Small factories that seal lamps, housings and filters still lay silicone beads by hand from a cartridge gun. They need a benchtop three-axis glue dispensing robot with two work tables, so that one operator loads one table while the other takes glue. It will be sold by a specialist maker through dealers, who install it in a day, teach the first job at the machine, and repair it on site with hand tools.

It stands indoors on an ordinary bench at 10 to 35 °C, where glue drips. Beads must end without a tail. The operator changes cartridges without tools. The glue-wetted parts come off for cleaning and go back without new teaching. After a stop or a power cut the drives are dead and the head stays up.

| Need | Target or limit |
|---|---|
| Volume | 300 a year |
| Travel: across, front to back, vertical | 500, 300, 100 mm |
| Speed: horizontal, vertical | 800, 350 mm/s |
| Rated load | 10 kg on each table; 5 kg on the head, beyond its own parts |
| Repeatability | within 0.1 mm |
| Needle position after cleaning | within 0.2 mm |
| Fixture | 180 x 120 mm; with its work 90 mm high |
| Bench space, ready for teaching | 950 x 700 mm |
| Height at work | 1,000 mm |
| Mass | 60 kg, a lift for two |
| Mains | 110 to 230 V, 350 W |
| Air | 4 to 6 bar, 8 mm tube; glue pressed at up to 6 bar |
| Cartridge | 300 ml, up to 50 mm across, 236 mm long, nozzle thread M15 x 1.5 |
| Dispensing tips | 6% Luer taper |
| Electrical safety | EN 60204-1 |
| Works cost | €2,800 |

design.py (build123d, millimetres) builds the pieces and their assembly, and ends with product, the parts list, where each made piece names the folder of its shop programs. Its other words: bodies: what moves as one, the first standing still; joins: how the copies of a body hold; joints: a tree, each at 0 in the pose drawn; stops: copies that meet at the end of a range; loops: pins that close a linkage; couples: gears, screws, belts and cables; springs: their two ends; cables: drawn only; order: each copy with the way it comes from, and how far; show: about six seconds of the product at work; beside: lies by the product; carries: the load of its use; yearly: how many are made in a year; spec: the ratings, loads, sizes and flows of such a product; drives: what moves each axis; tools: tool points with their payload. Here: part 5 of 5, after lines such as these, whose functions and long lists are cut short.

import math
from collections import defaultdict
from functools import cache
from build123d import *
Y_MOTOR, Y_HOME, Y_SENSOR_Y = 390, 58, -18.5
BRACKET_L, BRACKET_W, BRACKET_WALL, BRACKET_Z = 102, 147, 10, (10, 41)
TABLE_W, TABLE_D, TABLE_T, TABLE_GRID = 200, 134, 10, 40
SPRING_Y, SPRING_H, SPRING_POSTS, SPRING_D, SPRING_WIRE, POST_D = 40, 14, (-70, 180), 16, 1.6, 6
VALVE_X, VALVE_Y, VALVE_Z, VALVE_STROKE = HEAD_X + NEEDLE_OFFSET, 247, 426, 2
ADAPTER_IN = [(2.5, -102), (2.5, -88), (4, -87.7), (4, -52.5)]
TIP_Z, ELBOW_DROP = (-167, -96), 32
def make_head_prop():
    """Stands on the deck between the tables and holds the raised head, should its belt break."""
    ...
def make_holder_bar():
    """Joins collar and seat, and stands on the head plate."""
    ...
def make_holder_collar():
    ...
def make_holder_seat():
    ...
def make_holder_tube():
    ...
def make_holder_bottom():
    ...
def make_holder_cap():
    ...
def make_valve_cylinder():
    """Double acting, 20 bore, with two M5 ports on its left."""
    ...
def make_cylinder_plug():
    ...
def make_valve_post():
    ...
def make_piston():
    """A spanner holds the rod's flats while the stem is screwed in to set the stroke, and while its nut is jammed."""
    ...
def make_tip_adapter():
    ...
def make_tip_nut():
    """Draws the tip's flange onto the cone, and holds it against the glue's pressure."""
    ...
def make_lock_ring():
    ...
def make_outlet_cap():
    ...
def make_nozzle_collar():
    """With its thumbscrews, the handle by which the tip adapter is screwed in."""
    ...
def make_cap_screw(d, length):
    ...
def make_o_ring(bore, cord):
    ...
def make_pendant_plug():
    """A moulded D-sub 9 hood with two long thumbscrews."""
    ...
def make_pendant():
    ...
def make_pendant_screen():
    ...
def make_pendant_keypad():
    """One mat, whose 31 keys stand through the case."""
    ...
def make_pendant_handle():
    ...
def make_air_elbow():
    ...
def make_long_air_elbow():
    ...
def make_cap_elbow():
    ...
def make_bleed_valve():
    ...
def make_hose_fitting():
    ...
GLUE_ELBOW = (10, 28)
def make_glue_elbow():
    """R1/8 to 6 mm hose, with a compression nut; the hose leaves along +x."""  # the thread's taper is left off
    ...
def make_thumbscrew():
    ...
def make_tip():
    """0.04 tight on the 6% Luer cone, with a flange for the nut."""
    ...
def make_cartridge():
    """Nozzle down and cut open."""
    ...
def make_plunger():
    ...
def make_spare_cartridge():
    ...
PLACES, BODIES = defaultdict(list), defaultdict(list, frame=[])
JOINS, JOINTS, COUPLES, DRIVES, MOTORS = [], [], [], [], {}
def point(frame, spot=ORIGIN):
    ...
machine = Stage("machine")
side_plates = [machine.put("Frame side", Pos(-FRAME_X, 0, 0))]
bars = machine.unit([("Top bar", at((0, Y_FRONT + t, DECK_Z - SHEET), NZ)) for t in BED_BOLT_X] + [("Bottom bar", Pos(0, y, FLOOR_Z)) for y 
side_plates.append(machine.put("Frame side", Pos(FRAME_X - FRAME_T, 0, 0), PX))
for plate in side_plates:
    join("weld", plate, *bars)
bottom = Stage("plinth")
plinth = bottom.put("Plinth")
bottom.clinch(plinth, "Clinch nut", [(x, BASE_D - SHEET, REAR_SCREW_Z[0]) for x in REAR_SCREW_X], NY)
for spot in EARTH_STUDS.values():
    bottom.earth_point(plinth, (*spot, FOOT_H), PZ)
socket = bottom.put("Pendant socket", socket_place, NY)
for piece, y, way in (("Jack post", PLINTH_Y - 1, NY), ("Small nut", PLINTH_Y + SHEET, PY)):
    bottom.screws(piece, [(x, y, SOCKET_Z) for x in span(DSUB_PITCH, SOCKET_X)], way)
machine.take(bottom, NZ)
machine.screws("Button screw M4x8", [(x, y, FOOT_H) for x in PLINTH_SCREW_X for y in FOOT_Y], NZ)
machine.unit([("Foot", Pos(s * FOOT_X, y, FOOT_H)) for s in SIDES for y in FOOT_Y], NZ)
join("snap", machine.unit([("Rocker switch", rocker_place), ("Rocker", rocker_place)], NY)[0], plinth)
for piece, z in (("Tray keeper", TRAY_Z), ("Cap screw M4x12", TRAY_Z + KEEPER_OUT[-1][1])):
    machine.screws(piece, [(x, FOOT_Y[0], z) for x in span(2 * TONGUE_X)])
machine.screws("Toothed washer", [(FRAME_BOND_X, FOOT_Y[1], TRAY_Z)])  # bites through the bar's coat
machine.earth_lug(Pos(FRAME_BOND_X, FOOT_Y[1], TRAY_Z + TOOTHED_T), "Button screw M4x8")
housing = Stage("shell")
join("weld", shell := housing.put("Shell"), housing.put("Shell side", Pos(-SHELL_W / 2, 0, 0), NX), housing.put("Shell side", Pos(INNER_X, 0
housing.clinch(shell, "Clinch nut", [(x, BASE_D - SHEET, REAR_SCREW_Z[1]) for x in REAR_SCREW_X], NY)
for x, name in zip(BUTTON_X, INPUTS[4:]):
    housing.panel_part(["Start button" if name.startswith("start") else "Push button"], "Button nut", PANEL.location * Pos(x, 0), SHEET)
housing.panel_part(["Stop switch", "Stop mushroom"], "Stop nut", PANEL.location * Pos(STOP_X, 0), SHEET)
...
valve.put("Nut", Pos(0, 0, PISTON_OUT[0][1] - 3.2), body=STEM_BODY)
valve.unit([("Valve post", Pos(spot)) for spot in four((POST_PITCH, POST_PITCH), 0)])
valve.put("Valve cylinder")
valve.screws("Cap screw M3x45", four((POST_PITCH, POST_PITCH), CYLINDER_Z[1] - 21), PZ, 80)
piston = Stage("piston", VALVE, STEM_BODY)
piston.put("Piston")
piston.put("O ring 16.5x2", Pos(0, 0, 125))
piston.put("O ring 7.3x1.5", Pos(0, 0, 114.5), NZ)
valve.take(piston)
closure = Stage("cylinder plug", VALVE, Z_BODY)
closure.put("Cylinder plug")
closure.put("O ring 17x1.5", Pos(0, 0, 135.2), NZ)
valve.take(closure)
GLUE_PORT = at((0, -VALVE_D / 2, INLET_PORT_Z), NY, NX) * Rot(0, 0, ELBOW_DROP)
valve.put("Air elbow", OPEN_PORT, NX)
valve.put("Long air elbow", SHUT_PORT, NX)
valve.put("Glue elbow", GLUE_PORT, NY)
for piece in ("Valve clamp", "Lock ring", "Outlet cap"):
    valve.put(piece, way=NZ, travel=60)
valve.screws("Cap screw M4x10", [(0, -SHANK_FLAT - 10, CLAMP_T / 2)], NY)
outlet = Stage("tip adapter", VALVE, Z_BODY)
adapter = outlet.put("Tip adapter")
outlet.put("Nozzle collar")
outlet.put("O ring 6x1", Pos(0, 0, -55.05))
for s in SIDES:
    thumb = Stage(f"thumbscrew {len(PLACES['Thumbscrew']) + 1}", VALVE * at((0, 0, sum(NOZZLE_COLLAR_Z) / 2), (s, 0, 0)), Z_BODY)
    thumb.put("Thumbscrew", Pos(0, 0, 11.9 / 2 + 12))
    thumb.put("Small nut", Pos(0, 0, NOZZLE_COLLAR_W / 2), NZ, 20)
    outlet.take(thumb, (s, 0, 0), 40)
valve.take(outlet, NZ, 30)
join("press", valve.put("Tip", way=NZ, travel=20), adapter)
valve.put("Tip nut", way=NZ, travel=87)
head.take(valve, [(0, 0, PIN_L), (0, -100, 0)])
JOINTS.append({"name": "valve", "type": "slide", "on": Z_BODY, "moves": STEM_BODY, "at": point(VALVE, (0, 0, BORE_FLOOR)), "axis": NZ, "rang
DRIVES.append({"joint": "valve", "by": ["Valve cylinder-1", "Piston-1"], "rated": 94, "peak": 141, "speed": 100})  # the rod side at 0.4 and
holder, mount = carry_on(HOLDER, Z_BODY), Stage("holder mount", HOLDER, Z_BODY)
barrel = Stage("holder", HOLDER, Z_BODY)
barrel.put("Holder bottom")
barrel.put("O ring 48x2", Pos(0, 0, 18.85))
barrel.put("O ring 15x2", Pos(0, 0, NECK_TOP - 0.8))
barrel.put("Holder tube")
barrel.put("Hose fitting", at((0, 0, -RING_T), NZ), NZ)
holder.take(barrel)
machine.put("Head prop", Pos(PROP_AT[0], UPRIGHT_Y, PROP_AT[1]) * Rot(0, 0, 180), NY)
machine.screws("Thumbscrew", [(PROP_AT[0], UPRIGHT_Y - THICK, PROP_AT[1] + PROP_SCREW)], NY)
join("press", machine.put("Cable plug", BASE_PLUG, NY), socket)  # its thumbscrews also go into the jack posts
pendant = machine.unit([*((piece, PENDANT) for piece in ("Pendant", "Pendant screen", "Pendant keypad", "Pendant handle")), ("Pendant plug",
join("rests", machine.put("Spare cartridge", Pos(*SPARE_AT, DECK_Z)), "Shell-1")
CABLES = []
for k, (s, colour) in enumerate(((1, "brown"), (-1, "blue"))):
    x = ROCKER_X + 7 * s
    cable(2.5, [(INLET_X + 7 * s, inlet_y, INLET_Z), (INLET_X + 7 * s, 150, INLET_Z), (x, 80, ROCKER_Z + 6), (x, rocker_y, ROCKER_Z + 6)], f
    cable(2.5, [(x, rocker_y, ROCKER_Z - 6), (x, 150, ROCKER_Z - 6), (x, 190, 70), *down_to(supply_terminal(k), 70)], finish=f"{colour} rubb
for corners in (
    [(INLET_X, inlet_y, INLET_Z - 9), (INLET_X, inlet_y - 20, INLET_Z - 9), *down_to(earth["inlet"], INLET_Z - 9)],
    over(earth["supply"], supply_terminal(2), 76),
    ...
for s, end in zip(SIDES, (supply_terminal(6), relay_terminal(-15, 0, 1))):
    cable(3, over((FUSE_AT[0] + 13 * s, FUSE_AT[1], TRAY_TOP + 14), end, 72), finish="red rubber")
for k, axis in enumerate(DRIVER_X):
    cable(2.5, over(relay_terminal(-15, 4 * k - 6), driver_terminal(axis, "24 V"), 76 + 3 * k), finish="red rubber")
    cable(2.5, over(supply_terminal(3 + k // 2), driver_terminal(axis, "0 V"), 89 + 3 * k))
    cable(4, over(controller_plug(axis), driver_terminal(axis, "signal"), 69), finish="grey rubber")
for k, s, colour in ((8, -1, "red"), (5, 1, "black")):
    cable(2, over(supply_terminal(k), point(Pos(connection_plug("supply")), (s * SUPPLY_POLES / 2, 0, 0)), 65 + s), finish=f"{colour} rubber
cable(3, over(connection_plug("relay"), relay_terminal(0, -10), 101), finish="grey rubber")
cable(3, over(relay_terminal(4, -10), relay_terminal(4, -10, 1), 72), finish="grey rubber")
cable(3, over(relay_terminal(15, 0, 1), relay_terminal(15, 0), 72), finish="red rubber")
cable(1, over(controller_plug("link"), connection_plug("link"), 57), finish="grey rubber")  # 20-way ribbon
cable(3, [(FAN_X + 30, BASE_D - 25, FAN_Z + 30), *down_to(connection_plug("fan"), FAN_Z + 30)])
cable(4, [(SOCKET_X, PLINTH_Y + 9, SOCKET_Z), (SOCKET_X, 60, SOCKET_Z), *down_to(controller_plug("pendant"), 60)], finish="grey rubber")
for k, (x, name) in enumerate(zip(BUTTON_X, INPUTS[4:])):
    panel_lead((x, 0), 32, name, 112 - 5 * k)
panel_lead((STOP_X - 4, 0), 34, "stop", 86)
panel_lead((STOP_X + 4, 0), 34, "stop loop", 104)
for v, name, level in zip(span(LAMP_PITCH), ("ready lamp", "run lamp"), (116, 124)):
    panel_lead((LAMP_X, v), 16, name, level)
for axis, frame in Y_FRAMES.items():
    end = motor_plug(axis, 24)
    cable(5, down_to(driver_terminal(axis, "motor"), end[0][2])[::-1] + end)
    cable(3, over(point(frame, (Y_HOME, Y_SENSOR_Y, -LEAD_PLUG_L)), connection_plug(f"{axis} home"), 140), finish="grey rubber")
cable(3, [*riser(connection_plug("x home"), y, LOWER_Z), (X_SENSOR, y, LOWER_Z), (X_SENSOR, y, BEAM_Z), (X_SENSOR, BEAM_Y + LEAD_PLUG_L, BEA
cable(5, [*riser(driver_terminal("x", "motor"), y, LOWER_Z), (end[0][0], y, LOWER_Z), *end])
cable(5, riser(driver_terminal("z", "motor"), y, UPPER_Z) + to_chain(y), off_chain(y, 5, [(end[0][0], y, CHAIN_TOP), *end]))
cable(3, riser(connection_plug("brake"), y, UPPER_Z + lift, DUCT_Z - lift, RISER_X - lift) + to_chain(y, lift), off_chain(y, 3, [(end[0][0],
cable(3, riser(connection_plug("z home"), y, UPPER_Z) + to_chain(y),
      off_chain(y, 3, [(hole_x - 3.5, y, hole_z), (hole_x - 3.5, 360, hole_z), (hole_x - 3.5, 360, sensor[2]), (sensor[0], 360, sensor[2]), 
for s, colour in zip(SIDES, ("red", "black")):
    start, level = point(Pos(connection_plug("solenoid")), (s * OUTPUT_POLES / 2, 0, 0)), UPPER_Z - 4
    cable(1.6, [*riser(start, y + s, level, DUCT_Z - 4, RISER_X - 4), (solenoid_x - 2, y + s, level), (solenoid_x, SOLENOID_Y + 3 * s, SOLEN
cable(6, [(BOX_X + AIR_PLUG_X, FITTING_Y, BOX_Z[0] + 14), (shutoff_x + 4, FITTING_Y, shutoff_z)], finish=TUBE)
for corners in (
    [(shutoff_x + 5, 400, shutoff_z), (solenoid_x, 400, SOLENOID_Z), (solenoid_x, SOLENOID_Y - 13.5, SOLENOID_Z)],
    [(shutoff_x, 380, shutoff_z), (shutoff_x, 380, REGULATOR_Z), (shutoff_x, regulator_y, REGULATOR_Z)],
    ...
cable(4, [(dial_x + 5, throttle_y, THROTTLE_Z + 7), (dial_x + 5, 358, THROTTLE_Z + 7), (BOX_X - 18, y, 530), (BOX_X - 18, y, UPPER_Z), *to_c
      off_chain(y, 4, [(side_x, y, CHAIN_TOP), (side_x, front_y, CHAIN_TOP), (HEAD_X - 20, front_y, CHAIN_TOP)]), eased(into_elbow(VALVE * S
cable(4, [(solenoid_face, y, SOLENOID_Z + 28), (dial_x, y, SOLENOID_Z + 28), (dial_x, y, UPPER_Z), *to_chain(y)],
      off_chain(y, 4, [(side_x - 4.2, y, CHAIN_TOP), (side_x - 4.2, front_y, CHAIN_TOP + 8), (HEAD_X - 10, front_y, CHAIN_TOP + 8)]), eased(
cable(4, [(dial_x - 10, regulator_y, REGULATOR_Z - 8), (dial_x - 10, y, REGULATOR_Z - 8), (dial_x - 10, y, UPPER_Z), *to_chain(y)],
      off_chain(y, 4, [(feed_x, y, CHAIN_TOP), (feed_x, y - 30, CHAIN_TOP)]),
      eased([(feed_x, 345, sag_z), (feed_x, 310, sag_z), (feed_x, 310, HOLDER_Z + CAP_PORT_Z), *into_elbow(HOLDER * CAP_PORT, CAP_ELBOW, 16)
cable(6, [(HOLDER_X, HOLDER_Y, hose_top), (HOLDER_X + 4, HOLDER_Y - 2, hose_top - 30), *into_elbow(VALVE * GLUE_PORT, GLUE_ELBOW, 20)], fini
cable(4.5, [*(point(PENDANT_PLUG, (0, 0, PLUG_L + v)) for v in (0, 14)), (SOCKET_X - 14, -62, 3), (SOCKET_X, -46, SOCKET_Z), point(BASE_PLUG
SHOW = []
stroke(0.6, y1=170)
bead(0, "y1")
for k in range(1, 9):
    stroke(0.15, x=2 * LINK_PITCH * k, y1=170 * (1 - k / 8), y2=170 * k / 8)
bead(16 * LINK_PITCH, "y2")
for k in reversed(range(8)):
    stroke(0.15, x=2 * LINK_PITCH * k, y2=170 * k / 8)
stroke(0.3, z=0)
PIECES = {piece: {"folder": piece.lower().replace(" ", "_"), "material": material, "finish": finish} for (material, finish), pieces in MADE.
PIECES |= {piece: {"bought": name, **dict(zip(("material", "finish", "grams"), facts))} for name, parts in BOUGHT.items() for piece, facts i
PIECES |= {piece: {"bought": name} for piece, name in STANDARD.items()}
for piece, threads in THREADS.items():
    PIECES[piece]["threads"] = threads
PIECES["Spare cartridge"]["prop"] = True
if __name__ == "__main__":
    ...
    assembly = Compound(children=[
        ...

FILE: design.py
        *[place * make_valve_post() for place in PLACES["Valve post"]],  # Valve post
        PLACES["Valve cylinder"][0] * make_valve_cylinder(),  # Valve cylinder-1
        *[place * make_cap_screw(3, 45) for place in PLACES["Cap screw M3x45"]],  # Cap screw M3x45
        PLACES["Piston"][0] * make_piston(),  # Piston-1
        PLACES["O ring 16.5x2"][0] * make_o_ring(16.5, 2),  # O ring 16.5x2-1
        PLACES["O ring 7.3x1.5"][0] * make_o_ring(7.3, 1.5),  # O ring 7.3x1.5-1
        PLACES["Cylinder plug"][0] * make_cylinder_plug(),  # Cylinder plug-1
        PLACES["O ring 17x1.5"][0] * make_o_ring(17, 1.5),  # O ring 17x1.5-1
        PLACES["Air elbow"][0] * make_air_elbow(),  # Air elbow-1
        PLACES["Long air elbow"][0] * make_long_air_elbow(),  # Long air elbow-1
        PLACES["Glue elbow"][0] * make_glue_elbow(),  # Glue elbow-1
        PLACES["Lock ring"][0] * make_lock_ring(),  # Lock ring-1
        PLACES["Outlet cap"][0] * make_outlet_cap(),  # Outlet cap-1
        PLACES["Tip adapter"][0] * make_tip_adapter(),  # Tip adapter-1
        PLACES["Nozzle collar"][0] * make_nozzle_collar(),  # Nozzle collar-1
        PLACES["O ring 6x1"][0] * make_o_ring(6, 1),  # O ring 6x1-1
        *[place * make_thumbscrew() for place in PLACES["Thumbscrew"]],  # Thumbscrew
        PLACES["Tip"][0] * make_tip(),  # Tip-1
        PLACES["Tip nut"][0] * make_tip_nut(),  # Tip nut-1
        PLACES["Holder bar"][0] * make_holder_bar(),  # Holder bar-1
        PLACES["Holder seat"][0] * make_holder_seat(),  # Holder seat-1
        PLACES["Holder collar"][0] * make_holder_collar(),  # Holder collar-1
        *[place * make_cap_screw(4, 20) for place in PLACES["Cap screw M4x20"]],  # Cap screw M4x20
        PLACES["Holder bottom"][0] * make_holder_bottom(),  # Holder bottom-1
        PLACES["O ring 48x2"][0] * make_o_ring(48, 2),  # O ring 48x2-1
        PLACES["O ring 15x2"][0] * make_o_ring(15, 2),  # O ring 15x2-1
        PLACES["Holder tube"][0] * make_holder_tube(),  # Holder tube-1
        PLACES["Hose fitting"][0] * make_hose_fitting(),  # Hose fitting-1
        PLACES["Cartridge"][0] * make_cartridge(),  # Cartridge-1
        PLACES["Plunger"][0] * make_plunger(),  # Plunger-1
        PLACES["O ring 54x2"][0] * make_o_ring(54, 2),  # O ring 54x2-1
        PLACES["Holder cap"][0] * make_holder_cap(),  # Holder cap-1
        PLACES["Bleed valve"][0] * make_bleed_valve(),  # Bleed valve-1
        PLACES["Cap elbow"][0] * make_cap_elbow(),  # Cap elbow-1
        PLACES["Head prop"][0] * make_head_prop(),  # Head prop-1
        PLACES["Cable plug"][0] * make_pendant_plug(),  # Cable plug-1
        PLACES["Pendant"][0] * make_pendant(),  # Pendant-1
        PLACES["Pendant screen"][0] * make_pendant_screen(),  # Pendant screen-1
        PLACES["Pendant keypad"][0] * make_pendant_keypad(),  # Pendant keypad-1
        PLACES["Pendant handle"][0] * make_pendant_handle(),  # Pendant handle-1
        PLACES["Pendant plug"][0] * make_pendant_plug(),  # Pendant plug-1
        PLACES["Spare cartridge"][0] * make_spare_cartridge(),  # Spare cartridge-1
    ])

product = {
    "name": "Benchtop dual-table glue dispensing robot",
    "yearly": 300,
    "pieces": PIECES,
    "bodies": dict(BODIES),
    "joins": JOINS,
    "joints": JOINTS,  # a slide's range is its soft limits; rubber buffers stand 1 to 2.5 beyond them
    "couples": COUPLES,
    "loops": [CHAIN_LOOP],
    "stops": [{"joint": "valve", "at": 0, "between": ["Stem head-1", "Valve seat-1"]}, {"joint": "valve", "at": VALVE_STROKE, "between": ["Piston-1", "Valve cylinder-1"]}],
    "springs": [{"copy": "Balance spring-1", "from": [Z_BODY, point(Z_FRAME, (SPRING_POSTS[0] + POST_D / 2, SPRING_Y, SPRING_H))],
                 "to": [X_BODY, point(Z_FRAME, (SPRING_POSTS[1] - POST_D / 2, SPRING_Y, SPRING_H))]}],
    "drives": DRIVES,
    "tools": [{"on": "Tip adapter-1", "at": point(VALVE, (0, 0, TIP_Z[0])), "payload_kg": 5},
              *({"on": f"Table-{k + 1}", "at": point(frame, (Y_HOME, 0, BRACKET_Z[1] + TABLE_T)), "payload_kg": 10} for k, frame in enumerate(Y_FRAMES.values()))],
    "carries": [{"on": ["Table-1"], "newtons": 100}, {"on": ["Table-2"], "newtons": 100}, {"on": ["Head plate-1"], "newtons": 50}],
    "cables": CABLES,
    "beside": pendant,  # hand-held in use
    "order": machine.steps,  # screws in the drives, guides and carriages are set with thread-locker
    "show": SHOW,
    "spec": {
        "grams": 53000,
        "volts": 230,
        "watts": 350,
        "mates": [["Valve body-1", "G1/8"], ["Holder bottom-1", "M15x1.5"]],
        "loads": [{"in": "Holder tube-1", "bar": 6}, {"in": "Valve cylinder-1", "bar": 6}],
        "flows": [{"of": "silicone sealant", "bar": 6, "in": point(VALVE * GLUE_PORT, (GLUE_ELBOW[1] - 2, 0, GLUE_ELBOW[0])), "out": point(VALVE, (0, 0, ADAPTER_IN[0][1] + 2)),
                   "open": {"valve": VALVE_STROKE}, "shut": {"valve": 0}, "bore": 1}],
    },
}
